**Background**

We want a radio-controlled toy that looks like a single-seat racing car, drives on the floor and flies as a quadcopter. It is for children who play indoors, on hard, level floors, and who will crash it often. A 2.4 GHz handset and a USB charging lead for a 3.7 V lithium battery are supplied with it.

**Goals**

- Drive forward and in reverse and steer on a hard, level floor, and take off from it.
- Run for 6 minutes of mixed flying, or 12 minutes of driving, on one charge.
- Lift at least 1.4 times its own weight, so that it climbs and recovers well.
- Let a user change a propeller with bare fingers. A repairer must be able to change a worn motor without cutting or gluing.

**Constraints**

- Volume: 50,000 a year.
- Size: no more than 170 mm long, 140 mm wide and 65 mm high.
- Mass: no more than 75 g, ready to fly.
- An upright wall or furniture leg must not touch a turning blade.
- A jammed rotor must not overheat its motor, wiring or electronics.
- The toy must survive falls of 1 m onto a hard floor.
- The battery is taken out for charging. Its cover must open only with a tool, leave no loose fastener when open, and hold against a pull of 50 N.

**Design reasoning**

**Driving without a driven wheel**

The toy has to fly, so every gram counts, and driving must borrow what flying already needs. A driven axle would take a fifth motor of 2.7 g plus gears, and would still need steering. I lean the two rear rotors forward instead and let them push the car. Unequal thrust turns it, and a free caster under the nose follows.

The lean is a compromise. In a hover each rotor gives 0.155 N, so the rear pair pushes forward with 2 × 0.155 × sin 7° = 0.038 N. Against a weight of 0.62 N, the craft must hover about 3.5° nose-up to stand still. Twice the lean would double that angle, so I stay at 7°.

On the floor I run the rear pair at about 0.12 N each, which pushes with 0.03 N. More throttle soon unloads the rear wheels: 0.24 N at 78 mm behind the nose wheel already takes 19 of the 27 N mm that hold the tail down. I estimate the drag at 0.014 N forward and 0.023 N in reverse, so the wheels must run freely. The rear wheels turn on 1 mm steel axles, whose friction acts at 0.5 mm against a wheel radius of 5.3 mm. The nose wheel has moulded 2.8 mm stubs. They drag more, but it carries only about 0.17 N at rest and 0.26 N while the rotors push forward.

**Rotor size and motor**

The width limit would allow propellers of about 49 mm. With direct drive, torque for the same thrust grows with diameter, so they would ask about 20 % more torque and current in a hover. I choose 41 mm.

Each is pressed on a 7 × 16 mm coreless motor wound for 60,000 rpm. At 38,000 rpm the winding has 3.7 × (1 − 38/60) = 1.36 V left across 0.68 ohm, which is 2 A. Its torque constant is 3.7 V / 6,283 rad/s = 0.59 mN m/A, so it gives nearly 1.2 mN m. The propeller needs 0.67 mN m at 30,000 rpm and 1.07 mN m at 38,000. Thrust there is 0.25 N a rotor, or 1.0 N in all. The motor's own bushes carry the shaft.

Supply is one 600 mAh lithium polymer cell. A hover draws 3.7 A from it and full throttle 8 A.

A jammed motor would draw 3.7 / 0.68 = 5.4 A, while its plug is rated at 2.5 A. The controller reads a shunt for each motor, holds the current to 2.2 A and stops all four after 0.3 s at that limit. A resettable fuse stands behind it. The rear motors have H-bridges so that the car can reverse; the front ones need only one switch each.

**Rings, pods and one large moulding**

Each rotor has a ring 46 mm across, 8.5 mm tall and 0.9 mm thick. Its rim stands 2.5 mm outside the blade tips, so an upright wall meets the ring first. The blades turn mostly above the rim. Rings 3 mm taller would enclose them, but would add about π × 45 × 0.9 × 3 mm³ each, or 1.4 g for four. I keep them low, so a finger from above can reach a blade, and one from below can pass between the struts. Before release, each rotor needs grilles above and below that keep a child's finger out and still let a user change the propeller with bare fingers. Their gaps, the thrust they cost and the way the upper one opens have still to be worked out.

At 50,000 a year every structural plastic piece is injection moulded. The frame is one piece in polypropylene, which bends in a crash where a stiffer plastic would crack. It holds the 1 mm deck, both front guards, the battery bay and the rear wheels' lugs. Only the axle holes need slides. The rear guards are a second piece, because they are drawn along the leaning axes; a sloping saddle on the frame sets the lean.

Each pod is open below, so it has no undercut and the motor's plug drops straight through. A small holder grips the motor and snaps into the pod from above. A ledge in the pod takes the push when a propeller is pressed on, and the holder's barbs take the thrust.

The body shell is polypropylene too, 0.85 mm thick, with the helmet and rear wing screwed on from inside.

**A caster that has to swing**

The nose wheel trails its swivel by 2 mm. A side force at the floor, 16 mm below the swivel's bearing, is levered up inside it. With a bearing 12.5 mm long, the two reactions add up to (16 + 28.5) / 12.5 = 3.6 times that force. At a radius of 0.8 mm and a friction of 0.1, they use up 0.3 mm of the trail; dry, at 0.3, it is about 0.85 mm. A short, thick pin would use up more. So the pin is steel, 1.5 mm thick, and the nose's weight rests on its domed head, near the axis.

**The battery and its cover**

The cell is 25 × 41.5 × 7 mm and lies low in a belly bay near the middle of the rotors. I estimate the centre of mass at 1.8 mm behind that middle, inside the wheel triangle. A foam pad over the cell stops it rattling.

The cover is an ABS tray with two tongues in front and one M2 screw behind, which goes into a brass insert. The screw is necked to 1.4 mm, and its thread can't fall back through the cover's 1.7 mm hole. A pull of 50 N at mid-span of 54 mm gives 675 N mm and about 31 MPa in the flanges, against some 40 MPa for ABS.

**Leads, assembly and repair**

Two leads from each motor rise from the pod into a 2 mm channel under the inner strut, where pairs of posts 1.4 mm apart pinch them. They end in keyed plugs on the 0.8 mm board, which lies on posts over the deck. The battery socket hangs on a pigtail, so that it can be mated outside the bay and tucked in ahead of the cell.

The order is: insert, rear wheels and caster into the frame; motors in their holders into the pods; rear guard; front wing; barometer foam and board; motor plugs; shell with its helmet and wing; propellers; battery and cover. The pod's foot is supported while a propeller is pressed on.

To change a motor, one pulls the propeller, takes out four screws, lifts the shell, unplugs the leads and frees them from their channel, presses in the two barbs through the pod's air slots and pushes the motor up. For a rear motor, the rear guard must come off too, with two more screws, because the leads run under its bridge.

**Check against the brief**

- Driving, steering and take-off: to be tested. The spare push is 0.016 N forward and 0.007 N in reverse, so a slope of about 1 % stops it in reverse. Carpet is out of the question. Whether unequal thrust can turn the car against the friction of its wheels and caster has still to be worked out.
- Flight time: to be tested. Six minutes allow a mean of 6 A (0.6 Ah / 6 A = 0.1 h), but that uses the whole charge, with nothing in reserve. A steady hover gives 9.7 minutes, constant full throttle only 4.5.
- Driving time: met going forward. Even at hover current, 2 × 1.3 A, the cell lasts 13.8 minutes. In reverse the blades run backward and need more current for the same push; how much is to be measured.
- Lift: met without the grilles while 3.7 V reaches the motors, with 1.0 / 0.62 = 1.6 times the weight. The grilles cost thrust and mass, and toward the end of a charge the cell gives less; the lift with the grilles on, and at the end of a charge, is to be tested.
- Propeller change: to be tested. I estimate a pull of 8 to 24 N.
- Motor change: missed as drawn. Nothing is cut or glued, but the barbs have too little room when they are pressed in: at the catch they must go in 0.35 mm, and the motor's can leaves 0.32 mm. The holder needs smaller barbs or more room behind its fingers, and then a test.
- Size: met, 150 × 124 × 56 mm.
- Mass: met before the grilles are added. The budget is 58 g, but the pieces add up to nearer 63 g, and I size the drive for that. This leaves 12 g for the grilles, but the lift allows only 10 g, as 1.0 N / 1.4 = 0.71 N carries 73 g, and less once they cost thrust. Their weight is still to be checked; it also shortens the hover and takes from the spare push given above.
- Wall and furniture leg: met while the ring keeps its shape, with the rim 2.5 mm outside the tips. Not shown for a crash: how far the 0.9 mm ring then bends inward must be worked out, and the ring stiffened if it uses up that gap.
- Fingers: missed. The brief doesn't name them, but a toy for children has to keep them out, and from above or below they reach the blades.
- Jammed rotor: missed. Protection depends on the firmware, as the fuse trips only at 5 A when cold. At 3.4 V a jam draws no more than that, so before release the board needs a cut-off that works without the firmware. It also has to stop a jam at low throttle: below 2.2 × 0.68 = 1.5 V the current never reaches the controller's limit, yet it can equal the 2 A of full throttle. How the cut-off tells the two apart has still to be worked out, and then tested. The model still lacks both this cut-off and the rotor grilles.
- Falls of 1 m: to be tested.
- Battery cover: opens only with a screwdriver and keeps its screw, so both are met. The 50 N pull is to be tested on tongues, ledge and insert; the cover's flanges hold by calculation. Its 1 mm floor, which is slotted for air and carries the pull to the flanges, isn't calculated yet.

design.py (build123d, millimetres) builds the pieces and their assembly, and ends with product, the parts list, where each made piece names the folder of its shop programs. Part 1 of 2:

FILE: design.py
"""A toy racing car that rolls on three wheels and flies on four ducted propellers.

The nose points to -y and the craft's left side is +x. The origin is on the floor under the middle of the rotors.
"""
import math
from functools import cache

from build123d import *


# Common to the mouldings
WALL = 1.0
DRAFT = 1.0
PLAY = 0.25  # running fits
GRIP, GRIP_L = 0.09, 2.4  # press fits of the motor can and its holder: a parallel band, and draft beyond it
SCREW_D, SCREW_L, SCREW_HEAD_D, SCREW_HEAD_H = 1.4, 5, 2.7, 1.15  # pan-head tapping screw
PILOT_D, PILOT_DEPTH, CLEAR_D, BOSS_D, LEAD_IN = 1.1, 4.6, 1.7, 3.2, 0.3
PEG_HOLE, PEG_D = 2.0, 1.8  # locating pegs
PIN_GRIP = 0.06  # knurled steel pins in plastic

# Rotors and guards; heights in a guard are measured from its rim
FRONT_X, REAR_X, ROTOR_Y = 36.75, 38.75, 36
FRONT_RIM, REAR_RIM, REAR_LEAN = 28.7, 33, 7
RING_D, RING_H, RING_WALL = 46, 8.5, 0.9
STRUT_ANGLE, STRUT_T, STRUT_DROP, STRUT_KNEE, STRUT_H = 60, 1.2, 2.9, 13.5, 3.1
ARM_W, CHANNEL_W, PINCH_W, PINCH_AT = 3.8, 1.9, 1.4, (11, 18)  # the inner strut carries the leads and pinches them twice
HOLDER_D, HOLDER_TOP, HOLDER_MOUTH = 8.9, -1.5, 5.2
POD_D, POD_FOOT_D, POD_TOP, POD_FOOT = 10.5, 9.5, -6.5, -22.7
POD_SLOT, POD_SLOT_TOP, POD_SILL, POD_SILL_R = 2.1, -11.6, 0.8, 4.1
LEAD_SLOT, LEDGE_D = 2.6, 5.4  # the motor stands on the ledge; its plug drops through the ledge's bore, and its leads swing into the slot
HOLDER_FOOT, BARB, BARB_W, BARB_LAND, CATCH_GAP = -13.2, 0.3, 1.6, 0.4, 0.25  # two barbs catch under the tops of the pod's air slots
FINGER_ROOT, FINGER_ANGLE, FINGER_ROOM, SLIT_W, SLIT_R, SLIT_DRAFT = -8.5, 54, 0.45, 1, 0.4, 3  # each barb is on a finger between two slits, with room to bend toward the can
TIE_Y, TIE_D, TIE_POST = -43, 2.6, (10.4, 12.2)
TIE_Z = FRONT_RIM - 0.1 - TIE_D / 2
BRIDGE_W, BRIDGE_SCREW_X, BRIDGE_Y, BRIDGE_SEAT, BRIDGE_TOP, BRIDGE_PAD_D = 12, 6, 37, 24.25, 25.85, 4.2
GUIDE_Y, GUIDE_H = -4.8, 2.2  # pins under the bridge pinch the rear leads where they turn toward the board

# Coreless motor 7 x 16 with a 1 mm shaft
MOTOR_D, MOTOR_L, MOTOR_CAP, MOTOR_NOSE, SHAFT_D, SHAFT_OUT = 7, 16, 0.7, 2.5, 1.0, 5
MOTOR_FACE = HOLDER_TOP - WALL
MOTOR_END = MOTOR_FACE - MOTOR_L - MOTOR_CAP

# Propeller; heights from the foot of its hub
HUB_FOOT, HUB_D, HUB_NECK, HUB_H = -1.7, 4, 3.4, 5.4
HUB_BORE, HUB_GRIP_L, HUB_GUIDE, HUB_BORE_DEPTH = 0.95, 2, 1.02, 4.2  # only the bore's far end grips, so fingers can change a propeller
HUB_BAND, GRIP_BAND = 0.03, 0.045  # plus or minus, on the hub's bore and on the press fits of the motor's holder
BLADE = [  # radius, width in plan, pitch angle, thickness, height of the chord's middle
    (1.0, 2.6, 42, 1.1, 2.85), (3.5, 3.6, 35, 1.0, 2.85), (7, 5.6, 27, 0.85, 2.7), (11, 6.6, 21, 0.8, 2.7),
    (15, 6.2, 17, 0.75, 2.85), (18, 4.9, 14, 0.7, 3.0), (19.7, 3.2, 13, 0.7, 3.1), (20.5, 1.2, 12, 0.7, 3.15)]
CAMBER, BLADE_EDGE = 0.05, 0.4  # the edge is blunt so that it fills
BLADE_ANGLES = (-43, -65, 10, 38)  # front right, front left, rear right, rear left

# Frame
DECK_Z = FRONT_RIM - RING_H
DECK_TOP = DECK_Z + WALL
DECK_FRONT, LIP_H, LIP_FRONT = -67, 1.2, -57
KEEL_X, LEAD_HOLE, LEAD_HOLE_X = 8.5, (6, 5), 4.7  # the holes pass the front motors' plugs
SPAR_Y, SPAR_H = 3.3, 4  # two spars run from ring to ring, under the deck and on the rear bridge
BAY_W, BAY_FRONT, BAY_REAR, BAY_Z, BAY_R, CELL_STOP_Y, CELL_STOP_W = 28, -26.5, 27, 11.2, 2, -15.9, 4
LEDGE_L, CHEEK_TOP, GUSSET_L = 4.3, 14.2, 4  # the ledge for the door's tongues: three cheeks carry it, and the keels brace them
DECK_WINDOWS = [(0, -19.8, 12, 8), (8.2, 3.5, 6, 12), (-8.2, 3.5, 6, 12), (8.2, 21, 6, 8), (-8.2, 21, 6, 8), (0, 60.5, 14, 5)]  # x, y, width, length
TOWERS, TOWER_TOP, TOWER_BORE = [(0, -30), (21.6, 0), (-21.6, 0), (0, 51)], 28, 3.3

# Battery door: a tray that holds the cell, hooked by two tongues and shut by a captive screw in a brass insert
DOOR_GAP, DOOR_SEAT, TONGUE_L, TONGUE_T, FLANGE_T = 0.2, 16.2, 4, 1.4, 1.1
DOOR_RIB_Y, DOOR_RIB_T, DOOR_RIB_TOP = -20.7, 1.2, 15.2  # the cross rib leads the tongues' load to the flanges
FLANGE = [(-24, 13), (-21.3, DOOR_RIB_TOP), (-15, 15.9), (-8, 17.7), (16, 17.7), (24, DOOR_SEAT - DOOR_GAP)]  # y, z of its top edge
VENT, VENT_PITCH, VENT_COUNT = (10, 1.8), 6, 5
DOOR_SCREW_Y, COLLAR_BORE, COLLAR_FLOOR, DOOR_COLLAR_D = 30.1, 2.4, 1.2, 4.6  # the undone thread lies in the collar's bore
CAPTIVE_D, CAPTIVE_PITCH, CAPTIVE_L, CAPTIVE_THREAD, CAPTIVE_NECK, CAPTIVE_HEAD = 2, 0.4, 8, 3, 1.4, (4, 1.6)  # M2, head as ISO 7045
INSERT_D, INSERT_L, INSERT_BOSS_D = 3, 3, 6  # heat-set insert M2

# Wheels and caster
WHEEL_D, WHEEL_T, WHEEL_HUB_D, WHEEL_HUB_W, RIM_BORE, SPOKE_W, AXLE_L = 10.6, 2, 4.2, 2.3, 6.8, 1.4, 8
EYE_D, THROAT, MOUTH, LEG_GAP, LEG_W, LEG_END = 3.05, 2.2, 3.0, 2.7, 5.8, 2.3
AXLE_Z = WHEEL_D / 2
SPOKE_SINK = 0.4  # the rear wheels' spokes lie back on one side, so that the gate's scar on one of them clears the lug
AXLE_D = 1  # the rear wheels' steel axles, thin so that reverse thrust can turn them
WHEEL_X, WHEEL_Y, LUG_SPAN, LUG_ROOT = 24.3, 19, 8.0, 11.4
CASTER_Y, CASTER_ANGLE = -44, -118
TRAIL = 2  # from the swivel to the axle; the pin's friction takes 0.8 of this lever when dry and 0.3 when greased
FORK_SPAN, FORK_W, FORK_ROOT, FORK_TOP, PANEL_RIM, PANEL_DEPTH, PIN_MARK = 7.6, 6.3, 13.4, 15, 0.8, 1.1, 1.5
# A thin pin in a long bearing; the nose's weight rests on the pin's domed head, under a boss of the shell
PIN_D, PIN_HEAD_D, PIN_HEAD_H, PIN_FOOT, PIN_FLOAT, PIN_PLAY = 1.5, 2.7, 0.9, 11.9, 0.5, 0.2
PIN_TOP_D, PIN_TOP_L = 1.7, 1.8  # a step under the head takes up the bearing's draft
COLLAR_D, COLLAR_TOP, BEARING_D, BEARING_TOP = 3.3, 15.5, 3.6, 28.5
BEARING_FOOT, PIN_NECK = COLLAR_TOP + PIN_FLOAT, BEARING_TOP + PIN_FLOAT

# Front wing. Its edges in plan: direction of the outward normal, and a point
WING_Z, WING_LIP, WING_FRONT, WING_BACK, WING_BACK_Z, WING_DRAFT = 17.3, 19.9, -80, -61, 24.6, 3
WING_EDGES = [(-86, 0, -80.2), (-73, 19, -77.3), (-34, 35.2, -63), (68, 35.2, -63)]
FAIRING_X, FAIRING_RAKE, FAIRING_LEAN, FAIRING_FOOT = 17.3, 42, 30, 20.55
FAIRING_TOP = [(18.8, -67, 31), (26.7, -64.4, 31.2), (18.8, -56.5, 34.5)]
WINDOW_X, WINDOW_Y, WINDOW_W, WINDOW_SILL, WINDOW_LINTEL = 23, -70.2, 4.1, 22.2, 26.1
WINDOW_RAMP, WINDOW_FLARE, WINDOW_SPREAD, WINDOW_SKEW = 19, 9, 11, 11
WING_SCREW, WING_BOSS_TOP, WING_RIB_Y, WING_RIB_T = (6.3, -64), 25.4, -68.2, 0.75

# Body shell
SKIN, SKIN_DRAFT, SKIN_EDGE = 0.85, 4, 1.6  # PP, as the more usual ABS doesn't fill so light a wall
NOSE_Y, NOSE_POINT, NOSE_TAPER, TAIL_Y, RING_ROOM = -77, 11, 4, 66, 24
SIDE_X, SIDE_LEAN, SIDE_FRONT, SIDE_BACK = 30.8, 22, 55, 50
ROOF, ROOF_R = [(-80, 21.4), (-42, 35.4), (-8, 35.3), (70, 31.5)], 180  # y, z on the centre line; radius of the crown
# Rows: y, half width at the foot, half width at the shoulder, height of the shoulder, height of the crown, rounding
COWL_FOOT, COWL = 31, [(-30, 9, 7.5, 33.4, 33.8, 1.8), (-24, 13, 11, 35.2, 36.1, 1.8), (-14, 18, 15.5, 38.2, 39.7, 1.8), (-7, 19.8, 17.3, 38.1, 40.2, 1.8),
                         (5, 19.8, 17.3, 38.1, 40.2, 1.8), (16, 16.5, 14, 37.6, 39, 1.8), (30, 11, 9, 34.3, 35.1, 1.8), (38, 9, 7.5, 32, 32.4, 1.6)]
COAMING_FOOT, COAMING = 34, [(-15, 15, 13, 36.5, 36.7, 2), (-9, 16, 12, 40.8, 41, 2), (-3, 16.2, 11.1, 43.1, 43.3, 2), (8, 16, 10.9, 43.2, 43.4, 2),
                             (14, 14, 10, 41.5, 41.7, 2), (21, 9.5, 8, 36, 36.2, 2)]
AIRBOX_FOOT, AIRBOX = 29.5, [(4, 17.5, 3.3, 55.5, 55.6, 1.8), (14, 17, 3.3, 55.5, 55.6, 1.8), (24, 12.4, 3.1, 52.3, 52.5, 2), (38, 9.4, 3, 43, 43.2, 2),
                           (52, 7, 3, 35, 35.2, 2), (61, 5.5, 3, 31, 31.2, 1.6)]
AIRBOX_FACE, AIRBOX_RAKE = (11, 55.5), 7
COCKPIT_W, COCKPIT_FRONT, COCKPIT_BACK, COCKPIT_Z = 17.2, -12.5, 8.2, 39.1
SCOOP, SCOOP_W, SCOOP_FLARE = [(-68, 26.9), (-48.5, 28.5), (-40, 37.5)], 12, 4
HELMET_D, HELMET_TOP, HELMET_BRIM, HELMET_SEAT = 14.1, 53.3, 14.9, 47.5
HELMET_CROWN = [(6.55, 47.3), (5.9, 50), (4.2, 52.2)]  # radius, z

# Rear wing
AEROFOIL_NOSE, AEROFOIL_TAIL, AEROFOIL_T = (57.2, 45.2), (68.3, 50.1), 1.7
PLATE_X, PLATE_T = 22.2, 1.3
PLATE = [(54, 44, 3), (64.5, 55.2, 3), (69.8, 55.2, 2), (70.2, 51.2, 6), (68.5, 36.6, 2.5), (60.5, 36.6, 4)]  # y, z, radius; seen from the side
PYLON_X, PYLON_Y, PYLON_T, PYLON_L, PYLON_SEAT = 10.25, 60.5, 1.9, 5.4, 32.1
SEAT_T, STAY_SEAT = 1.8, 35  # a peg under each pylon locates the wing, and a screw from inside the shell draws down its middle stay

# Board and what plugs into it
BOARD_Z, BOARD_T, BOARD_W, BOARD_FRONT, BOARD_REAR, BOARD_NOSE_W, BOARD_SHOULDER = 25, 0.8, 36.6, -25.5, 16, 24.8, -15
BOARD_SCREWS, BOARD_PEGS = [(10.6, -20), (-10.6, -20), (0, 13)], [(15.5, 13), (-15.5, 13)]
MOTOR_SOCKETS = [(-5.2, -19.5, 180), (5.2, -19.5, 180), (-9.5, 11.5, 0), (9.5, 11.5, 0)]  # x, y of the pins, turn; in the order of the rotors
MOTOR_PITCH, MOTOR_PIN_HOLE, MOTOR_SOCKET, MOTOR_SOCKET_BACK, MOTOR_PLUG = 1.25, 0.5, (4.25, 5.5, 3.5), 1.05, (3.25, 3.9, 2.5)  # 1.25 mm two-pole connector
POWER_AT, POWER_PIN_HOLE = (1, -19), 1.2  # the pigtail is soldered through the board here
POWER_PITCH, POWER_SOCKET, POWER_PLUG, POWER_GRIP = 2.0, (5.9, 4.5, 9), (4.7, 3.3, 4.5), 5.5  # BT2.0 connector, 1 mm pins; the plug's nose, and its length outside
CONNECTOR_AT, PIGTAIL_Y = (-9, -23.9), -17.2  # the socket's back and the pigtail's return run, as they are stowed ahead of the cell
SWITCH_AT, SWITCH, SWITCH_LEVER, SWITCH_TRAVEL, SWITCH_PITCH, SWITCH_PIN_HOLE = (16.6, -7), (8.5, 3.7, 3.5), (2, 1.5, 4), 2, 2.5, 0.9
LAMP_AT, LAMP_WINDOW = (-16.6, -7), (2.5, 6)
BARO_AT, BARO_FOAM, FOAM_R, NEST_H = (9.5, -6.5), (6, 6, 3), 1, 1.6  # the barometer, under the board, rests in open-cell foam
CELL, CELL_STRIP, CELL_FRONT, CELL_PAD = (25, 41.5, 7), 3.5, -15, (9, 30, 1.5)  # pouch cell 702540
MOTOR_WIRE, POWER_WIRE, PLUG_GRIP = 0.8, 1.1, 0.04

ON_FLOOR = (Align.CENTER, Align.CENTER, Align.MIN)
UPWARD = Rot(180, 0, 0)


def sin(angle):
    return math.sin(math.radians(angle))


def cos(angle):
    return math.cos(math.radians(angle))


def tan(angle):
    return math.tan(math.radians(angle))


# ---------------------------------------------------------------- sketches and plain features

def edge_line(angle, x, y, beyond=0):
    """A line in plan, as the direction of its normal and its distance: through x, y, then moved out by beyond."""
    return angle, x * cos(angle) + y * sin(angle) + beyond


def corners_of(lines, radii):
    """Where each line meets the next, with the radius of that corner."""
    return [((d * sin(b) - e * sin(a)) / sin(b - a), (e * cos(a) - d * cos(b)) / sin(b - a), r) for (a, d), (b, e), r in zip(lines, lines[1:], radii)]


def both_sides(half):
    return [*half, *[(-x, y, r) for x, y, r in reversed(half) if abs(x) > 1e-6]]


def rounded(corners, plane=Plane.XY):
    """A polygon of corners (u, v, radius)."""
    with BuildSketch(plane) as outline:
        Polygon(*[c[:2] for c in corners], align=None)
        for u, v, radius in corners:
            if radius:
                fillet(outline.vertices().sort_by_distance((u, v, 0))[0], radius)
    face = outline.sketch.face()
    return face if face.normal_at().dot(plane.z_dir) > 0 else -face


def prism(points, plane, start, end):
    """A profile on a plane, drawn out from start to end along its normal."""
    with BuildPart() as body:
        extrude(rounded([(*p, 0)[:3] for p in points], plane.offset(start)), end - start, dir=plane.z_dir)
    return body.part


def turned(profile):
    """A profile of (radius, z) or (radius, z, rounding), revolved about z."""
    with BuildPart() as body:
        revolve(rounded([(*p, 0)[:3] for p in profile], Plane.XZ), Axis.Z)
    return body.part


def post(d, root, tip, draft=DRAFT):
    """A round post, d across at its tip, that thickens toward its root."""
    return turned([(0, root), (d / 2 + abs(tip - root) * tan(draft), root), (d / 2, tip), (0, tip)])


def sectors(profile, angle):
    """A profile of (radius, z), revolved through an angle about z: once centred on +y, and once on -y."""
    with BuildPart() as body:
        for side in (90, -90):
            revolve(rounded([(*p, 0) for p in profile], Plane.XZ).rotate(Axis.Z, side - angle / 2), Axis.Z, angle)
    return body.part


def block(width, length, root, tip, radius=0, draft=DRAFT):
    """A rib or pocket, width by length at its tip, that widens toward its root."""
    with BuildPart() as body:
        for z, more in ((root, abs(tip - root) * tan(draft)), (tip, 0)):
            with BuildSketch(Plane.XY.offset(z)):
                if radius:
                    RectangleRounded(width + 2 * more, length + 2 * more, radius + more)
                else:
                    Rectangle(width + 2 * more, length + 2 * more)
        loft(ruled=True)
    return body.part


def hole(d, mouth, end, lead_in=LEAD_IN):
    """A cored hole along z with a chamfer at its mouth."""
    way = math.copysign(lead_in, end - mouth)
    return turned([(0, mouth), (d / 2 + lead_in, mouth), (d / 2, mouth + way), (d / 2, end), (0, end)])


def peg(root, tip):
    way = math.copysign(LEAD_IN, tip - root)
    return turned([(0, root), (PEG_D / 2, root), (PEG_D / 2, tip - way), (PEG_D / 2 - LEAD_IN, tip), (0, tip)])


def web(profile, thickness, parting):
    """A thin wall in the XZ plane, thickest at the parting height and drafted both ways from it."""
    xs, reach = [p[0] for p in profile], max(abs(p[1] - parting) for p in profile) + 1
    half, thin = thickness / 2, thickness / 2 - reach * tan(0.6)
    section = [(half, parting), (thin, parting + reach), (-thin, parting + reach), (-half, parting), (-thin, parting - reach), (thin, parting - reach)]
    with BuildPart() as body:
        add(prism(profile, Plane.XZ, -thickness, thickness))
        add(prism(section, Plane.YZ, min(xs) - 1, max(xs) + 1), mode=Mode.INTERSECT)
    return body.part


def tower_room(root, top):
    """The well that a screw's head goes down, under a floor one wall thick."""
    return post(TOWER_BORE, root, top - WALL)


def tower(root, top):
    return post(TOWER_BORE + 1.8 * WALL, root, top)


def keyhole(start, end):
    """The eye that the nose wheel's stubs snap into, along x about the axle."""
    neck = math.sqrt(EYE_D ** 2 - THROAT ** 2) / 2
    with BuildPart() as eye:
        with BuildSketch(Plane.YZ.offset(start)):
            Circle(EYE_D / 2)
            Polygon((-THROAT / 2, 0), (-THROAT / 2, -neck - 0.3), (-MOUTH / 2, -LEG_END), (-MOUTH / 2, -LEG_END - 1),
                    (MOUTH / 2, -LEG_END - 1), (MOUTH / 2, -LEG_END), (THROAT / 2, -neck - 0.3), (THROAT / 2, 0), align=None)
        extrude(amount=end - start)
    return eye.part


# ---------------------------------------------------------------- body shell

def body_plan(z, wall=0):
    """The body's outline at height z: nose, a hollow round each guard, side pods, tail."""
    inset = wall + (z - DECK_TOP) * tan(SKIN_DRAFT)
    room = RING_ROOM + inset
    lines = [edge_line(-90 - NOSE_POINT, 0, NOSE_Y, -inset), edge_line(-90 + NOSE_POINT, 0, NOSE_Y, -inset),
             edge_line(-NOSE_TAPER, FRONT_X, -ROTOR_Y, -room), edge_line(-SIDE_FRONT, FRONT_X, -ROTOR_Y, -room),
             edge_line(0, SIDE_X, 0, -wall / cos(SIDE_LEAN) - (z - DECK_TOP) * tan(SIDE_LEAN)),
             edge_line(SIDE_BACK, REAR_X, ROTOR_Y, -room), edge_line(0, REAR_X, ROTOR_Y, -room), edge_line(90, 0, TAIL_Y, -inset)]
    radii = [20 - inset, 4.5 - inset, room, 3.5 - wall, 3.5 - wall, room, 4.5 - inset]
    return rounded(both_sides(corners_of(lines, radii)), Plane.XY.offset(z))


def roof(wall):
    """All that lies under the crowned top of nose, side pods and tail."""
    axis = Axis((0, 0, ROOF[1][1] - ROOF_R), (0, 1, 0))
    (y0, z0), (y1, z1), (y2, z2), (y3, z3) = ROOF
    ramp = wall * math.hypot(1, (z1 - z0) / (y1 - y0))
    side = rounded([(y0, z0 - ramp, 0), (y1, z1 - wall, 12 - wall), (y2, z2 - wall, 100), (y3, z3 - wall, 0), (y3, BAY_Z, 0), (y0, BAY_Z, 0)], Plane.YZ)
    with BuildPart() as body:
        revolve(side.rotate(axis, -14), axis, 28)
    return body.part


def tub(wall):
    with BuildPart() as body:
        loft([body_plan(DECK_TOP - bool(wall), wall), body_plan(ROOF[1][1] + 0.5, wall)], ruled=True)
        add(roof(wall), mode=Mode.INTERSECT)
        top = [edge for face in body.faces() if face.normal_at().Z > 0.8 for edge in face.edges()]
        fillet([edge for edge in top if top.count(edge) == 1], SKIN_EDGE - wall)
    return body.part


def even(rows, count):
    """Rows at even steps, on curves that pass through the given ones and never overshoot them."""
    rates = [[(v - u) / (b[0] - a[0]) for u, v in zip(a, b)] for a, b in zip(rows, rows[1:])]
    slopes = [rates[0], *([2 * p * q / (p + q) if p * q > 0 else 0 for p, q in zip(a, b)] for a, b in zip(rates, rates[1:])), rates[-1]]
    out = []
    for i in range(count):
        y = rows[0][0] + (rows[-1][0] - rows[0][0]) * i / (count - 1)
        k = min(sum(row[0] <= y for row in rows) - 1, len(rows) - 2)
        h = rows[k + 1][0] - rows[k][0]
        t = (y - rows[k][0]) / h
        out.append([(1 + 2 * t) * (1 - t) ** 2 * a + t * (1 - t) ** 2 * h * p + t * t * (3 - 2 * t) * b + t * t * (t - 1) * h * q
                    for a, b, p, q in zip(rows[k], rows[k + 1], slopes[k], slopes[k + 1])])
    return out


def hump(rows, base, wall, count=16):
    """A smooth body along y through round-shouldered sections; with a wall, the room inside it."""
    rows, sections = even(rows, count), []
    for k, (y, foot, top, shoulder, crown, radius) in enumerate(rows):
        before, after = rows[max(k - 1, 0)], rows[min(k + 1, count - 1)]
        flare, rise = ((after[i] - before[i]) / (after[0] - before[0]) for i in (1, 4))
        lean = (foot - top) / (shoulder - base)
        down, inward = wall * math.hypot(1, rise), wall * math.hypot(1, lean, flare)
        low = Vector(foot - inward + lean * wall, y, base - wall)
        corner = Vector(top - inward + lean * down, y, shoulder - down)
        ridge = Vector(0.35 * corner.X, y, crown - down)
        radius = min(radius - wall / 2, 0.45 * (low - corner).length, 0.45 * corner.X)
        half = [low, (low + corner) / 2, corner + (low - corner).normalized() * radius, corner, corner + (ridge - corner).normalized() * radius, ridge]
        poles = half + [Vector(-p.X, y, p.Z) for p in reversed(half)]
        arch = Edge.make_bspline(poles, [0] * 3 + list(range(len(poles) - 2)) + [len(poles) - 3] * 3, 3)
        sections.append(Face(Wire([arch, Edge.make_line(poles[-1], poles[0])])))
    with BuildPart() as body:
        loft(sections)
    return body.part


def airbox(wall):
    face = Plane((0, *AIRBOX_FACE), x_dir=(1, 0, 0), z_dir=(0, cos(AIRBOX_RAKE), -sin(AIRBOX_RAKE))).offset(wall)
    with BuildPart() as body:
        add(hump(AIRBOX, AIRBOX_FOOT, wall))
        split(bisect_by=face)
        if not wall:
            front = body.faces().filter_by(GeomType.PLANE).sort_by(Axis.Y)[0]
            fillet(front.edges().sort_by(SortBy.LENGTH)[-1], SKIN)
    return body.part


def cockpit(wall):
    with BuildPart() as well:
        with Locations((0, (COCKPIT_FRONT + COCKPIT_BACK) / 2)):
            add(block(COCKPIT_W + 2 * wall, COCKPIT_BACK - COCKPIT_FRONT + 2 * wall, COCKPIT_Z + 7, COCKPIT_Z - wall, 2.5 + wall, SKIN_DRAFT))
    return well.part


def scoop(wall):
    (y0, z0), (y1, z1), (y2, z2) = SCOOP
    half, top = SCOOP_W / 2 + wall, z2 + 3
    with BuildPart() as dent:
        add(prism([(y0, z0 - wall), (y1 + 0.45 * wall, z1 - wall, 4 + wall), (y2 + 1.4 * wall, z2), (y2 + 1.4 * wall, top), (y0, top)], Plane.YZ, -SCOOP_W, SCOOP_W))
        add(prism([(half - 2 * tan(SCOOP_FLARE), z0 - 2), (half + (top + 1 - z0) * tan(SCOOP_FLARE), top + 1),
                   (-half - (top + 1 - z0) * tan(SCOOP_FLARE), top + 1), (-half + 2 * tan(SCOOP_FLARE), z0 - 2)], Plane.XZ, -y2 - 3, -y0 + 1), mode=Mode.INTERSECT)
        fillet(dent.edges().filter_by(lambda e: abs(e.center().X) > 1 and e.center().Z < z2 and e.center().Y > y0 + 1), 1.2 + wall)
    return dent.part


def pylon_seats():
    with BuildPart() as seats:
        with Locations((PYLON_X - 0.3, PYLON_Y), (0.3 - PYLON_X, PYLON_Y)):
            add(block(4.1, PYLON_L + 0.6, PYLON_SEAT - SEAT_T, PYLON_SEAT, 0.8))
    return seats.part


@cache
def shell_form():
    """The shell's outer shape as one solid."""
    with BuildPart() as form:
        add(tub(0))
        add(hump(COWL, COWL_FOOT, 0))
        fillet(form.edges(Select.NEW), 2)
        add(hump(COAMING, COAMING_FOOT, 0))
        fillet(form.edges(Select.NEW), 1.2)
        add(airbox(0))
        fillet(form.edges(Select.NEW), 1.5)
        add(cockpit(0), mode=Mode.SUBTRACT)
        fillet(form.edges(Select.NEW), 0.4)
        add(scoop(0), mode=Mode.SUBTRACT)
        fillet(form.edges(Select.NEW), 0.8)
        add(tower(COCKPIT_Z - SKIN / 2, HELMET_SEAT))
        add(pylon_seats())
        with Locations((0, PYLON_Y)):
            add(tower(PYLON_SEAT - WALL, STAY_SEAT))
    return form.part


@cache
def shell_room():
    """The room inside the shell, less its bosses."""
    with BuildPart() as room:
        add(tub(SKIN))
        add(hump(COWL, COWL_FOOT, SKIN))
        add(hump(COAMING, COAMING_FOOT, SKIN))
        add(airbox(SKIN))
        add(cockpit(SKIN), mode=Mode.SUBTRACT)
        add(scoop(SKIN), mode=Mode.SUBTRACT)
        add(tower_room(COCKPIT_Z - 2 * SKIN, HELMET_SEAT))
        add(pylon_seats(), mode=Mode.SUBTRACT)
        with Locations((0, PYLON_Y)):
            add(tower_room(PYLON_SEAT - 2 * SEAT_T, STAY_SEAT))
        with Locations(*TOWERS):
            add(post(BOSS_D, COCKPIT_Z - 1.5, TOWER_TOP), mode=Mode.SUBTRACT)
        with Locations((0, CASTER_Y)):
            add(post(PEG_D, COCKPIT_Z, PIN_NECK + PIN_HEAD_H), mode=Mode.SUBTRACT)
    return room.part


def wing_ramp(lift):
    """The front wing's deck in profile, lifted: a function that gives its point at any y."""
    slope = (WING_BACK_Z - WING_LIP) / (WING_BACK - WING_FRONT)
    return lambda y: (y, WING_LIP + slope * (y - WING_FRONT) + lift)


def rear_place():
    """The rear guard's own frame: its rims' plane, leaning forward."""
    return Pos(0, ROTOR_Y, REAR_RIM) * Rot(REAR_LEAN, 0, 0)


def rim_steps():
    """Where the shell's rim steps over the front wing, the guards' ties and the rear bridge."""
    ramp, low = wing_ramp(0.25), DECK_Z - 1
    with BuildPart() as steps:
        add(prism([ramp(WING_FRONT), ramp(WING_BACK + 0.2), (WING_BACK + 0.5, low), (WING_FRONT, low)], Plane.YZ, -FAIRING_X, FAIRING_X))
        with Locations((TIE_POST[1], TIE_Y), (-TIE_POST[1], TIE_Y)):
            add(block(5, TIE_D + 0.3, low, FRONT_RIM + 0.2, draft=3))
        with Locations((0, BRIDGE_Y)):
            add(block(2 * FAIRING_X, BRIDGE_W + 1, low, BRIDGE_TOP + (BRIDGE_W / 2 + 0.4) * tan(REAR_LEAN), draft=6))
        with Locations((0, BRIDGE_Y - SPAR_H * tan(REAR_LEAN))):
            add(block(2 * FAIRING_X - 1, 2 * SPAR_Y + 2 * WALL, low, BRIDGE_TOP + SPAR_H + 0.4, draft=6))
    return steps.part


def shell_holes():
    """Pilot holes in the bosses, screw holes for the helmet and the rear wing, and holes for the pylons' pegs."""
    with BuildPart() as holes:
        with Locations(*TOWERS):
            add(hole(PILOT_D, TOWER_TOP, TOWER_TOP + PILOT_DEPTH))
        with Locations((0, 0, HELMET_SEAT - WALL), (0, PYLON_Y, STAY_SEAT - WALL)):
            Cylinder(CLEAR_D / 2, WALL, align=ON_FLOOR)
        with Locations((PYLON_X, PYLON_Y, PYLON_SEAT - SEAT_T), (-PYLON_X, PYLON_Y, PYLON_SEAT - SEAT_T)):
            Cylinder(PEG_HOLE / 2, SEAT_T, align=ON_FLOOR)
    return holes.part


def make_shell():
    with BuildPart() as shell:
        add(shell_form())
        add(shell_room(), mode=Mode.SUBTRACT)
        add(rim_steps(), mode=Mode.SUBTRACT)
        add(shell_holes(), mode=Mode.SUBTRACT)
    return shell.part


def helmet_dome(wall):
    with BuildPart() as dome:
        with BuildSketch(Plane.XZ):
            with BuildLine():
                foot, crown = (HELMET_D / 2 - wall, COCKPIT_Z), (0, HELMET_TOP - wall)
                points = [(r - wall * cos(a), z - wall * sin(a)) for (r, z), a in zip(HELMET_CROWN, (6, 24, 55))]
                Spline(foot, *points, crown, tangents=((-sin(3), cos(3)), (-1, 0)))
                Polyline(crown, (0, COCKPIT_Z), foot)
            make_face()
        revolve(axis=Axis.Z)
    return dome.part


def helmet_room():
    with BuildPart() as room:
        add(helmet_dome(WALL))
        add(post(BOSS_D, HELMET_TOP, HELMET_SEAT), mode=Mode.SUBTRACT)
        add(hole(PILOT_D, HELMET_SEAT, HELMET_SEAT + PILOT_DEPTH))
    return room.part


def make_helmet():
    with BuildPart() as helmet:
        add(helmet_dome(0))
        add(turned([(0, COCKPIT_Z), (HELMET_BRIM / 2, COCKPIT_Z), (HELMET_BRIM / 2, COCKPIT_Z + WALL, 0.35), (0, COCKPIT_Z + WALL)]))
        add(helmet_room(), mode=Mode.SUBTRACT)
    return helmet.part


# ---------------------------------------------------------------- wings

def wing_plan(z, wall):
    """The front wing's outline at height z; the room inside runs out at the back."""
    inset = wall + (z - WING_Z) * tan(WING_DRAFT)
    nose, front, outer, back = WING_EDGES
    lines = [edge_line(-180 - nose[0], *nose[1:], -inset), *[edge_line(*e, -inset) for e in (nose, front, outer)],
             edge_line(*back, 2 if wall else -inset), edge_line(90, 0, WING_BACK + 8, wall)]
    return rounded(both_sides(corners_of(lines, [60, 35, 9 - inset, 0, 0])), Plane.XY.offset(z))


def fairing(wall):
    """The left fairing, oversize at its foot and back, where the wing's outline trims it."""
    _, front, outer, back = WING_EDGES

    def section(z):
        up = z - FAIRING_FOOT
        lines = [edge_line(180, FAIRING_X, 0, -wall - up * tan(1.5)), edge_line(*front, -wall / cos(FAIRING_RAKE) - up * tan(FAIRING_RAKE)),
                 edge_line(*outer, -wall / cos(FAIRING_LEAN) - up * tan(FAIRING_LEAN)), edge_line(*back, 3)]
        return rounded(corners_of([*lines, lines[0]], [2 - wall, 7 - wall - up / 4, 0, 0]), Plane.XY.offset(z))

    a, b, c = map(Vector, FAIRING_TOP)
    with BuildPart() as body:
        loft([section(WING_Z - 2), section(c.Z + 2)], ruled=True)
        split(bisect_by=Plane(a, z_dir=(b - a).cross(c - a)).offset(-wall), keep=Keep.BOTTOM)
        if not wall:
            top = body.faces().filter_by(lambda f: f.normal_at().Z > 0.9).sort_by(Axis.Y)[0]
            fillet(top.edges().sort_by(Axis.Y)[0], 0.9)
    return body.part


def window_notch(wall):
    """The ramp that leads up to a fairing's window; it is open at the back, where the mould's halves touch."""
    top = FAIRING_TOP[0][2]
    back = Plane(Pos(WINDOW_X, WINDOW_Y, WINDOW_SILL) * Rot(0, 0, WINDOW_SKEW) * Rot(90 - WING_DRAFT, 0, 0)).offset(0.1 * bool(wall))
    with BuildPart() as notch:
        for ahead in (-2, 9):
            sill = WINDOW_SILL - wall - ahead * tan(WINDOW_RAMP)
            half = WINDOW_W / 2 + wall + ahead * tan(WINDOW_SPREAD)
            wide = half + (top - sill) * tan(WINDOW_FLARE)
            with BuildSketch(Plane.XZ.offset(ahead - WINDOW_Y)):
                Polygon((WINDOW_X - half, sill), (WINDOW_X + half, sill), (WINDOW_X + wide, top), (WINDOW_X - wide, top), align=None)
        loft(ruled=True)
        split(bisect_by=back)
    return notch.part


def lintel_bevel():
    """Thins the wall over a window from below."""
    half = WINDOW_W / 2 + 0.9
    bevel = prism([(0.1, WINDOW_LINTEL - 1), (4, WINDOW_LINTEL - 1), (4, WINDOW_LINTEL + 1.4), (0.1, WINDOW_LINTEL)], Plane.YZ, -half, half)
    return bevel.moved(Pos(WINDOW_X, WINDOW_Y) * Rot(0, 0, WINDOW_SKEW))


def cove():
    """The blend between the deck and the left fairing."""
    ramp, wall_x = wing_ramp(0), FAIRING_X + 0.2
    with BuildPart() as blend:
        for y, z in (ramp(WING_FRONT + 2.4), ramp(WING_BACK - 0.1)):
            with BuildSketch(Plane.XZ.offset(-y)):
                with BuildLine():
                    foot, head = (wall_x - 1.6, z - 0.1), (wall_x + 0.1, z + 1.6)
                    RadiusArc(foot, head, -2.2)
                    Polyline(head, (wall_x + 0.6, z + 1.6), (wall_x + 0.6, z - 0.3), (foot[0], z - 0.3), foot)
                make_face()
        loft(ruled=True)
        split(bisect_by=Plane((wall_x, *ramp(WING_FRONT + 2.6)), z_dir=(0, cos(FAIRING_RAKE + 8), -sin(FAIRING_RAKE + 8))))
    return blend.part


def wing_body(wall):
    """The front wing as one solid, or with a wall the room under it."""
    ramp, low = wing_ramp(-wall), WING_Z - 3
    back, half = WING_BACK + 12 * bool(wall), FAIRING_X + 2.6
    outline = Solid.make_loft([wing_plan(z, wall).outer_wire() for z in (WING_Z - bool(wall), FAIRING_TOP[2][2] + 2)], ruled=True)
    with BuildPart() as deck:
        add(prism([(WING_FRONT - 2, low), (back + 0.4, low), ramp(back), ramp(WING_FRONT - 2)], Plane.YZ, -half, half))
        add(outline, mode=Mode.INTERSECT)
        if not wall:
            fillet(deck.faces().filter_by(lambda f: f.normal_at().Z > 0.9)[0].edges().sort_by(Axis.Y)[0], 0.9)
    with BuildPart() as body:
        add(fairing(wall))
        mirror(about=Plane.YZ)
        add(outline, mode=Mode.INTERSECT)
        add(deck.part)
        add([window_notch(wall), window_notch(wall).mirror(Plane.YZ)], mode=Mode.SUBTRACT)
        detail = lintel_bevel() if wall else cove()
        add([detail, detail.mirror(Plane.YZ)])
    return body.part


def wing_bosses():
    with BuildPart() as bosses:
        with Locations(WING_SCREW, (-WING_SCREW[0], WING_SCREW[1])):
            add(turned([(0, DECK_TOP), (BOSS_D / 2, DECK_TOP), (BOSS_D / 2 + 0.05, WING_BOSS_TOP - 2.1), (BOSS_D / 2, WING_BOSS_TOP), (0, WING_BOSS_TOP)]))
    return bosses.part


def wing_seat():
    """Two pads and a cross rib under the front wing, which bear on the deck round the screws."""
    ramp, front, back = wing_ramp(-WALL / 2), WING_RIB_Y, WING_BACK - 0.6
    with BuildPart() as seat:
        with Locations((0, WING_SCREW[1])):
            add(block(2 * (FAIRING_X + WALL), WALL, ramp(WING_SCREW[1])[1], DECK_TOP))
        add(prism([(front, DECK_TOP), (back, DECK_TOP), ramp(back), ramp(front)], Plane.YZ, WING_SCREW[0] - WALL, KEEL_X + 2 * WALL))
        mirror(about=Plane.YZ)
    return seat.part


def make_front_wing():
    with BuildPart() as wing:
        add(wing_body(0))
        add(wing_body(WALL), mode=Mode.SUBTRACT)
        add(wing_bosses())
        with Locations((0, WING_RIB_Y)):
            add(block(2 * (FAIRING_X + WALL), WING_RIB_T, wing_ramp(-WALL / 2)(WING_RIB_Y)[1], WING_Z + 0.5, draft=0.6))
        add(wing_seat())
        with Locations(WING_SCREW, (-WING_SCREW[0], WING_SCREW[1])):
            add(hole(PILOT_D, DECK_TOP, WING_BOSS_TOP), mode=Mode.SUBTRACT)
        with Locations((0, WING_SCREW[1])):
            add(peg(wing_ramp(-WALL / 2)(WING_SCREW[1])[1], DECK_Z))
    return wing.part


def aerofoil_z(y):
    """The height of the rear wing's chord, which is also its parting."""
    (y0, z0), (y1, z1) = AEROFOIL_NOSE, AEROFOIL_TAIL
    return z0 + (z1 - z0) * (y - y0) / (y1 - y0)


def end_plate():
    front, back, reach = PLATE[0][0] - 1, PLATE[3][0] + 1, 17
    half, thin = PLATE_T / 2, PLATE_T / 2 - reach * tan(0.8)
    with BuildPart() as plate:
        for y in (front, back):
            z = aerofoil_z(y)
            with BuildSketch(Plane.XZ.offset(-y)):
                with Locations((PLATE_X, z)):
                    Polygon((half, 0), (thin, reach), (-thin, reach), (-half, 0), (-thin, -reach), (thin, -reach), align=None)
        loft(ruled=True)
        add(prism(PLATE, Plane.YZ, PLATE_X - PLATE_T, PLATE_X + PLATE_T), mode=Mode.INTERSECT)
        rim = plate.edges().filter_by(lambda e: e.bounding_box().size.X < 0.3 and abs(e.center().Z - aerofoil_z(e.center().Y)) > 0.05)
        fillet(rim, 0.35)
    return plate.part


def wing_supports():
    """Two pylons with a peg each, and between them the stay that takes the screw."""
    with BuildPart() as supports:
        with Locations((PYLON_X, PYLON_Y), (-PYLON_X, PYLON_Y)):
            add([block(PYLON_T, PYLON_L, AEROFOIL_TAIL[1], PYLON_SEAT, draft=0.6), peg(PYLON_SEAT, PYLON_SEAT - SEAT_T - LEAD_IN)])
        with Locations((0, PYLON_Y)):
            add(post(BOSS_D - 0.2, AEROFOIL_TAIL[1], STAY_SEAT, 0.6))
            add(hole(PILOT_D, STAY_SEAT, STAY_SEAT + PILOT_DEPTH), mode=Mode.SUBTRACT)
        split(bisect_by=Plane((0, *AEROFOIL_NOSE), z_dir=(0, aerofoil_z(0) - aerofoil_z(1), 1)), keep=Keep.BOTTOM)
    return supports.part


def make_rear_wing():
    with BuildPart() as wing:
        add(end_plate())
        mirror(about=Plane.YZ)
        add(wing_supports())
        with BuildSketch(Plane.YZ):
            SlotArc(Edge.make_line(AEROFOIL_NOSE, AEROFOIL_TAIL), AEROFOIL_T)
        extrude(amount=PLATE_X, both=True)
    return wing.part


# ---------------------------------------------------------------- guards and frame

def guard(arm_end):
    """A ring with its motor pod, two cranked struts and the channel that runs toward the body, at -x. Its rim is z = 0."""
    outer, slope, low = RING_D / 2, RING_H * tan(0.7), -RING_H - STRUT_DROP
    inner, hub = outer - RING_WALL, HOLDER_D / 2 - 0.35
    strut = [(hub, low), (STRUT_KNEE, low, 3), (inner + 0.3, -RING_H), (inner + 0.3, STRUT_H - RING_H), (STRUT_KNEE, low + STRUT_H + 0.2, 3), (hub, low + STRUT_H + 0.2)]
    side = (ARM_W - CHANNEL_W) / 2
    with BuildPart() as ring:
        add(turned([(inner - slope, -RING_H), (outer + slope, -RING_H), (outer, 0, 0.3), (inner, 0, 0.3)]))
        with Locations(Rot(0, 0, STRUT_ANGLE), Rot(0, 0, -STRUT_ANGLE)):
            add(web(strut, STRUT_T, -RING_H))
        with Locations((-(arm_end + hub) / 2, 0)):
            add(block(arm_end - hub, ARM_W, -RING_H, WALL - RING_H, draft=0))
            with Locations((0, (CHANNEL_W + side) / 2), (0, -(CHANNEL_W + side) / 2)):
                add(block(arm_end - hub - 0.1, side - 0.1, -RING_H, low, draft=0.6))
        with Locations(*[(-x, s * (PINCH_W + side - 0.1) / 2) for x in PINCH_AT for s in (-1, 1)]):
            add(post(side - 0.1, -RING_H, low))
        add(turned([(0, POD_FOOT), (POD_FOOT_D / 2, POD_FOOT, 0.5), (POD_D / 2, -RING_H), (POD_D / 2 - 0.05, POD_TOP), (0, POD_TOP)]))
        add([pod_bore(), pod_slots()], mode=Mode.SUBTRACT)
    return ring.part


def pod_slots():
    """The outer parts of a pod's two air slots, whose tops catch the holder's barbs, and the slot for the leads. All are open below."""
    with BuildPart() as slots:
        with Locations((0, -POD_SILL_R - WALL), (0, POD_SILL_R + WALL)):
            add(block(POD_SLOT - 0.2, 2 * WALL, POD_FOOT - 1, POD_SLOT_TOP, draft=0.6))
        with Locations((-POD_D / 2, 0)):
            add(block(POD_D - LEDGE_D + 1.6, LEAD_SLOT - 0.2, POD_FOOT - 1, POD_SLOT_TOP, draft=0.6))
    return slots.part


def pod_bore():
    """A pod's inside: the holder's seat, room for the can, the ledge and its bore, and the inner parts of the air slots, each over a sill."""
    seat, can, ledge, floor = (HOLDER_D - GRIP) / 2, MOTOR_D / 2, LEDGE_D / 2, HOLDER_FOOT - 0.2
    with BuildPart() as bore:
        add(turned([(0, POD_TOP), (seat + LEAD_IN, POD_TOP), (seat + 0.06, POD_TOP - 0.7), (seat, POD_SLOT_TOP + GRIP_L - 0.2), (seat, POD_SLOT_TOP),
                    (seat - 0.03, floor), (can + 0.2 + LEAD_IN, floor), (can + 0.2, floor - LEAD_IN), (can + 0.1, MOTOR_END),
                    (ledge + 0.2, MOTOR_END), (ledge, MOTOR_END - 0.2), (ledge - 0.04, POD_FOOT), (0, POD_FOOT)]))
        for side, sill in ((-1, POD_FOOT + POD_SILL), (1, MOTOR_END + MOTOR_CAP)):
            with Locations((0, side * POD_SILL_R / 2)):
                add(block(POD_SLOT - 0.1, POD_SILL_R, floor, sill, draft=0.6))
    return bore.part


def tie_room():
    """What lies under the middle of the tie that joins a front rim to the frame."""
    inner, outer, half = TIE_POST[1] - WALL / 2, TIE_POST[1] + RING_D / 4, TIE_D / 2 + 0.3
    with BuildPart() as room:
        add(prism([(inner, DECK_Z - 1), (outer, DECK_Z - 1), (outer, TIE_Z), (inner, TIE_Z)], Plane.XZ, -TIE_Y - half, -TIE_Y + half))
        with Locations((FRONT_X, -ROTOR_Y, DECK_Z)):
            Cylinder(RING_D / 2 - RING_WALL / 2, 2 * RING_H, mode=Mode.SUBTRACT)
    return room.part


def spar_length(rotor_x):
    """From the middle of one ring's wall to the middle of the other's."""
    return 2 * (rotor_x - math.sqrt((RING_D / 2 - RING_WALL / 2) ** 2 - SPAR_Y ** 2))


def caster_bore():
    foot, top = (PIN_D + PIN_PLAY) / 2, (PIN_TOP_D + PIN_PLAY) / 2 + 0.02
    return turned([(0, BEARING_FOOT), (foot, BEARING_FOOT), (top, BEARING_TOP - 0.2), (top + 0.2, BEARING_TOP), (0, BEARING_TOP)])


def axle_bore(start, end):
    """The hole for a rear axle, along x."""
    with BuildPart() as bore:
        with BuildSketch(Plane.YZ.offset(start)):
            Circle((AXLE_D + PLAY) / 2)
        extrude(amount=end - start)
    return bore.part


def leg_room():
    return block(LUG_SPAN - 2 * WALL + 0.2, LEG_W - 2 * WALL + 0.2, DECK_TOP + LIP_H, LUG_ROOT + WALL, 0.5, 0.6).moved(Pos(WHEEL_X, WHEEL_Y))


def leg(span, width, root, top, eye):
    """Two lugs for a wheel on a block that reaches up to top; the axle lies along x."""
    end = AXLE_Z - LEG_END
    with BuildPart() as lugs:
        add(block(span, width, top, end, 0.7, 0.6))
        chamfer(lugs.faces().sort_by(Axis.Z)[0].edges(), 0.4)
        add(block(LEG_GAP, 2 * width, end - 1, root, draft=0.6), mode=Mode.SUBTRACT)
        with Locations((0, 0, AXLE_Z)):
            add(eye(-span, span), mode=Mode.SUBTRACT)
    return lugs.part


def ledge_room():
    """The shaft over the ledge that the door's tongues hook on."""
    return block(2 * KEEL_X + WALL + 0.2, LEDGE_L + 0.4, DECK_TOP, BAY_Z + WALL, draft=0.6).moved(Pos(0, BAY_FRONT + LEDGE_L / 2 + 0.1))


def door_ledge():
    """The ledge with its three cheeks, on which the stowed battery connector lies."""
    with BuildPart() as ledge:
        with Locations((0, BAY_FRONT + LEDGE_L / 2 - 0.25, BAY_Z)):
            Box(2 * KEEL_X + WALL, LEDGE_L + 0.5, WALL, align=ON_FLOOR)
            with Locations((0, -0.05)):
                with GridLocations(KEEL_X, 0, 3, 1):
                    add(block(WALL - 0.1, LEDGE_L + 0.3, WALL, CHEEK_TOP - BAY_Z, draft=0.6))
    return ledge.part


def lead_hole():
    """The funnel that leads a front motor's plug up through the deck."""
    return block(*LEAD_HOLE, DECK_Z, DECK_TOP, 0.8, 14).moved(Pos(LEAD_HOLE_X, -ROTOR_Y))

def frame_side():
    """What the frame has on its left side and again, mirrored, on its right."""
    rotor, keel_z = Pos(FRONT_X, -ROTOR_Y, FRONT_RIM), DECK_Z - STRUT_DROP
    brace = [(BAY_FRONT - WALL / 2, BAY_Z + 0.2), (BAY_FRONT - WALL / 2, keel_z + 0.5), (BAY_FRONT - WALL - GUSSET_L, keel_z + 0.5), (BAY_FRONT - WALL - 0.5, BAY_Z + 0.2)]
    with BuildPart() as tie:
        with BuildSketch(Plane.YZ.offset(TIE_POST[0] + 0.1)):
            with Locations((TIE_Y, TIE_Z)):
                Circle(TIE_D / 2)
        extrude(amount=RING_D / 4 + WALL)
        with Locations(rotor):
            Cylinder(RING_D / 2 - RING_WALL / 2, RING_H, mode=Mode.SUBTRACT)
        with Locations((sum(TIE_POST) / 2, TIE_Y)):
            add(block(TIE_POST[1] - TIE_POST[0] - 0.16, TIE_D + 0.05, DECK_Z, TIE_Z, draft=0.6))
    with BuildPart() as side:
        with Locations((KEEL_X, (DECK_FRONT + BAY_FRONT - WALL / 2) / 2 + 0.1)):
            add(block(WALL - 0.1, BAY_FRONT - WALL / 2 - DECK_FRONT - 0.2, DECK_Z, keel_z + 0.1))
        with Locations((KEEL_X, (BAY_REAR + WALL / 2 + TAIL_Y - 2) / 2)):
            add(block(WALL - 0.1, TAIL_Y - 2 - BAY_REAR - WALL / 2, DECK_Z, keel_z + 0.1))
        with Locations(Pos(KEEL_X, 0) * Rot(0, 0, 90)):
            add(web(brace, WALL - 0.1, keel_z + 0.5))
        with Locations((KEEL_X, -ROTOR_Y, keel_z)):
            Box(2 * WALL, CHANNEL_W + 0.2, STRUT_DROP, align=ON_FLOOR, mode=Mode.SUBTRACT)
        with Locations(rotor):
            add(guard(FRONT_X - KEEL_X))
        add(tie.part)
        with Locations((WHEEL_X, WHEEL_Y)):
            add(leg(LUG_SPAN, LEG_W, LUG_ROOT, DECK_Z, axle_bore))
            add(block(LUG_SPAN + 0.4, LEG_W + 0.4, DECK_Z, DECK_TOP, 0.9, 0))
        inner, outer = BAY_W / 2 + WALL / 2, WHEEL_X - LUG_SPAN / 2 + WALL / 2
        with Locations(*[((inner + outer) / 2, WHEEL_Y + s * (LEG_W / 2 - 1.3)) for s in (-1, 1)]):
            add(block(outer - inner, WALL - 0.2, DECK_Z, LUG_ROOT + 2, draft=0.6))
        with Locations(((inner + outer) / 2, WHEEL_Y)):
            add(block(outer - inner, LEG_W - 1, DECK_Z, DECK_TOP, draft=0))
        with Locations((BAY_W / 2 - CELL_STOP_W / 2 + 0.2, CELL_STOP_Y)):
            add(block(CELL_STOP_W + 0.4, WALL - 0.2, DECK_Z, DOOR_SEAT, draft=0.6))
    return side.part


def make_frame():
    bay_y, bay_l = (BAY_FRONT + BAY_REAR) / 2, BAY_REAR - BAY_FRONT
    lip_top = DECK_TOP + LIP_H
    wing_screws = [WING_SCREW, (-WING_SCREW[0], WING_SCREW[1])]
    bridge_screws = [(BRIDGE_SCREW_X, BRIDGE_Y), (-BRIDGE_SCREW_X, BRIDGE_Y)]
    with BuildPart() as lip:
        extrude(body_plan(lip_top, SKIN + 0.2), -LIP_H)
        extrude(body_plan(lip_top, SKIN + WALL), -LIP_H, mode=Mode.SUBTRACT)
        split(bisect_by=Plane.XZ.offset(-LIP_FRONT), keep=Keep.BOTTOM)
        with Locations((0, BRIDGE_Y, DECK_TOP)):
            Box(2 * SIDE_X, BRIDGE_W + 6, LIP_H, align=ON_FLOOR, mode=Mode.SUBTRACT)
    with BuildPart() as frame:
        # deck, with a lip that locates the shell
        extrude(body_plan(DECK_TOP), -WALL)
        split(bisect_by=Plane.XZ.offset(-DECK_FRONT), keep=Keep.BOTTOM)
        add(lip.part)
        # battery bay, open below; the door closes the lower half of its back
        with Locations((0, bay_y)):
            add(block(BAY_W + 2 * WALL, bay_l + 2 * WALL, DECK_Z, BAY_Z, BAY_R + WALL, 0.6))
            add(block(BAY_W, bay_l, BAY_Z, DECK_Z, BAY_R, 0.6), mode=Mode.SUBTRACT)
        with Locations((0, BAY_REAR)):
            add(block(2 * BAY_W, 2 * BAY_R + 0.4, BAY_Z - 1, DOOR_SEAT), mode=Mode.SUBTRACT)
        with Locations((0, DOOR_SCREW_Y)):
            add(post(INSERT_BOSS_D, DECK_Z, DOOR_SEAT))
            add(hole(INSERT_D, DOOR_SEAT, DECK_Z, 0.1), mode=Mode.SUBTRACT)
        # guards, pods, keels and wheel legs
        side = frame_side()
        add([side, side.mirror(Plane.YZ)])
        add([leg_room(), leg_room().mirror(Plane.YZ), ledge_room()], mode=Mode.SUBTRACT)
        add(door_ledge())
        # spars between the front rings
        with Locations((0, SPAR_Y - ROTOR_Y), (0, -SPAR_Y - ROTOR_Y)):
            add(block(spar_length(FRONT_X) + 0.6, WALL - 0.1, DECK_Z, DECK_Z - STRUT_DROP + 0.1))
        with Locations((0, -ROTOR_Y, DECK_Z)):
            Box(spar_length(FRONT_X) + WALL, 2 * SPAR_Y + WALL + 0.2, WALL, align=ON_FLOOR)
        # caster bearing on a cross rib
        with Locations((0, CASTER_Y)):
            add(block(2 * KEEL_X, WALL - 0.1, DECK_Z, DECK_Z - STRUT_DROP + 0.3))
            add([post(BEARING_D, DECK_Z, BEARING_FOOT), post(BEARING_D, DECK_TOP, BEARING_TOP)])
            add(caster_bore(), mode=Mode.SUBTRACT)
        # towers for the shell's screws
        with Locations(*TOWERS):
            add(tower(DECK_TOP, TOWER_TOP))
            add(tower_room(DECK_Z, TOWER_TOP), mode=Mode.SUBTRACT)
            add(post(CLEAR_D, DECK_Z, TOWER_TOP, 0), mode=Mode.SUBTRACT)
        # posts for the board and the rear guard
        with Locations(*BOARD_SCREWS):
            add(post(BOSS_D, DECK_TOP, BOARD_Z))
            add(hole(PILOT_D, BOARD_Z, DECK_Z), mode=Mode.SUBTRACT)
        with Locations(*BOARD_PEGS):
            add([post(BOSS_D - 0.4, DECK_TOP, BOARD_Z), peg(BOARD_Z, BOARD_Z + 1.5 * BOARD_T)])
        with Locations(*bridge_screws):
            add(post(BOSS_D, DECK_TOP, BRIDGE_SEAT))
            add(hole(PILOT_D, BRIDGE_SEAT, DECK_Z), mode=Mode.SUBTRACT)
        with BuildPart() as saddle:  # its top sets the rear rotors' lean
            with Locations((0, BRIDGE_Y)):
                add(block(WALL, BRIDGE_W - 1, DECK_TOP, BOARD_Z + 1))
            split(bisect_by=Plane(rear_place()).offset(-RING_H), keep=Keep.BOTTOM)
            with Locations((0, BRIDGE_Y)):
                add(peg(DECK_TOP, BRIDGE_TOP + 0.4))
        # nest for the barometer's foam
        with BuildSketch(Plane.XY.offset(DECK_TOP)):
            with Locations(BARO_AT):
                RectangleRounded(BARO_FOAM[0] + 1.4, BARO_FOAM[1] + 1.4, FOAM_R + 0.7)
                RectangleRounded(BARO_FOAM[0] - GRIP, BARO_FOAM[1] - GRIP, FOAM_R, mode=Mode.SUBTRACT)
        extrude(amount=NEST_H)
        # openings in the deck
        with BuildSketch(Plane.XY.offset(DECK_Z)):
            for x, y, width, length in DECK_WINDOWS:
                with Locations((x, y)):
                    RectangleRounded(width, length, 1.5)
            with Locations(SWITCH_AT):
                RectangleRounded(SWITCH_LEVER[1] + 1, SWITCH_LEVER[0] + SWITCH_TRAVEL + 1, 0.5)
            with Locations(LAMP_AT):
                RectangleRounded(*LAMP_WINDOW, 1)
            with Locations(*wing_screws):
                Circle(CLEAR_D / 2)
            with Locations((0, WING_SCREW[1])):
                Circle(PEG_HOLE / 2)
        extrude(amount=WALL, mode=Mode.SUBTRACT)
        add([lead_hole(), lead_hole().mirror(Plane.YZ)], mode=Mode.SUBTRACT)
    return frame.part


def holder_bore():
    """The seat for the motor's 7 mm can: a parallel band under a lip, and a shallow bead that steadies the can further down."""
    seat, band, bead = (MOTOR_D - GRIP) / 2, MOTOR_FACE - 0.4 - GRIP_L, POD_SLOT_TOP + 0.6

    def drafted(z):
        return seat + (band - z) * tan(0.7), z

    return turned([(0, HOLDER_TOP), (HOLDER_MOUTH / 2, HOLDER_TOP), (HOLDER_MOUTH / 2 + 0.05, MOTOR_FACE), (seat - 0.05, MOTOR_FACE), (seat, MOTOR_FACE - 0.4), (seat, band),
                   drafted(bead + 0.9), (seat, bead + 0.6), (seat + 0.01, bead), drafted(bead - 0.5),
                   drafted(HOLDER_FOOT + 0.4), (drafted(HOLDER_FOOT)[0] + 0.15, HOLDER_FOOT), (0, HOLDER_FOOT)])


def level_pad(d, low, high):
    """A disc on the leaning bridge round its left screw, with faces that are level at those heights."""
    level = rear_place().inverse()
    with BuildPart() as pad:
        with Locations((BRIDGE_SCREW_X, 0, -RING_H - 2)):
            Cylinder(d / 2, 6, align=ON_FLOOR)
        split(bisect_by=Plane(level * Pos(0, 0, low)))
        split(bisect_by=Plane(level * Pos(0, 0, high)), keep=Keep.BOTTOM)
    return pad.part


def make_rear_guard():
    spot_face = level_pad(TOWER_BORE, BRIDGE_SEAT + WALL, BRIDGE_TOP + WALL)
    with BuildPart() as guards:
        with Locations((REAR_X, 0)):
            add(guard(REAR_X - 2 * BRIDGE_SCREW_X - 1))
        with Locations((MOTOR_SOCKETS[3][0], GUIDE_Y)):
            with GridLocations(PINCH_W + WALL, 0, 2, 1):
                add(post(WALL, -RING_H, -RING_H - GUIDE_H))
        add(level_pad(BRIDGE_PAD_D, BRIDGE_SEAT, BRIDGE_SEAT + WALL))
        mirror(about=Plane.YZ)
        with BuildSketch(Plane.XY.offset(-RING_H)):
            Rectangle(2 * (REAR_X - RING_D / 2 + 3), BRIDGE_W)
            with Locations((REAR_X, 0), (-REAR_X, 0)):
                Circle(RING_D / 2 - RING_WALL / 2, mode=Mode.SUBTRACT)
        extrude(amount=WALL)
        with Locations((0, SPAR_Y), (0, -SPAR_Y)):
            add(block(spar_length(REAR_X), WALL, WALL - RING_H, WALL - RING_H + SPAR_H))
        add([spot_face, spot_face.mirror(Plane.YZ)], mode=Mode.SUBTRACT)
        with Locations((BRIDGE_SCREW_X, -0.1, -RING_H), (-BRIDGE_SCREW_X, -0.1, -RING_H)):
            Cylinder(CLEAR_D / 2 + 0.05, 6, mode=Mode.SUBTRACT)
        with Locations((0, -0.1, -RING_H)):
            Cylinder(PEG_HOLE / 2 + 0.05, 6, mode=Mode.SUBTRACT)
    return guards.part


def finger_room():
    """The slits beside the holder's two fingers, and the room between each finger and the can."""
    can, mouth = MOTOR_D / 2, SLIT_W / 2 + (FINGER_ROOT - HOLDER_FOOT) * tan(SLIT_DRAFT)
    slit = prism(both_sides([(mouth, HOLDER_FOOT, 0), (SLIT_W / 2, FINGER_ROOT, SLIT_R)]), Plane.YZ, can - WALL, can + 2 * WALL)
    with BuildPart() as room:
        add(sectors([(can - WALL, FINGER_ROOT), (can, FINGER_ROOT), (can + FINGER_ROOM, HOLDER_FOOT), (can - WALL, HOLDER_FOOT)], FINGER_ANGLE))
        for side in (-1, 1):
            with PolarLocations(0, 2, 90 + side * FINGER_ANGLE / 2):
                add(slit)
    return room.part


def make_motor_holder():
    """To change a motor, its barbs are pressed in through the pod's air slots."""
    outer, catch = HOLDER_D / 2, POD_SLOT_TOP - CATCH_GAP
    widest, draft_from, tip = catch - BARB_LAND, POD_SLOT_TOP + GRIP_L, (outer - 0.05, HOLDER_FOOT)
    back = [(outer - 0.4, HOLDER_FOOT), (outer - 0.4, catch)]
    with BuildPart() as holder:
        add(turned([(0, HOLDER_FOOT), (outer - 0.25, HOLDER_FOOT), (outer, widest), (outer, draft_from),
                    (outer - (HOLDER_TOP - draft_from) * tan(0.7), HOLDER_TOP, 0.4), (0, HOLDER_TOP)]))
        add(sectors([(outer, widest), tip, *back], FINGER_ANGLE))
        add(sectors([(outer + BARB, catch), (outer + BARB, widest), tip, *back], math.degrees(BARB_W / (outer + BARB))))
        add([holder_bore(), finger_room()], mode=Mode.SUBTRACT)
    return holder.part


def collar_bore():
    """The room in the door's collar for the captive screw's thread, over a hole that passes only its neck."""
    floor = BAY_Z + COLLAR_FLOOR
    return turned([(0, BAY_Z), (CLEAR_D / 2 + 0.2, BAY_Z), (CLEAR_D / 2, BAY_Z + 0.2), (CLEAR_D / 2, floor), (COLLAR_BORE / 2 - 0.04, floor),
                   (COLLAR_BORE / 2, DOOR_SEAT), (0, DOOR_SEAT)]).moved(Pos(0, DOOR_SCREW_Y))
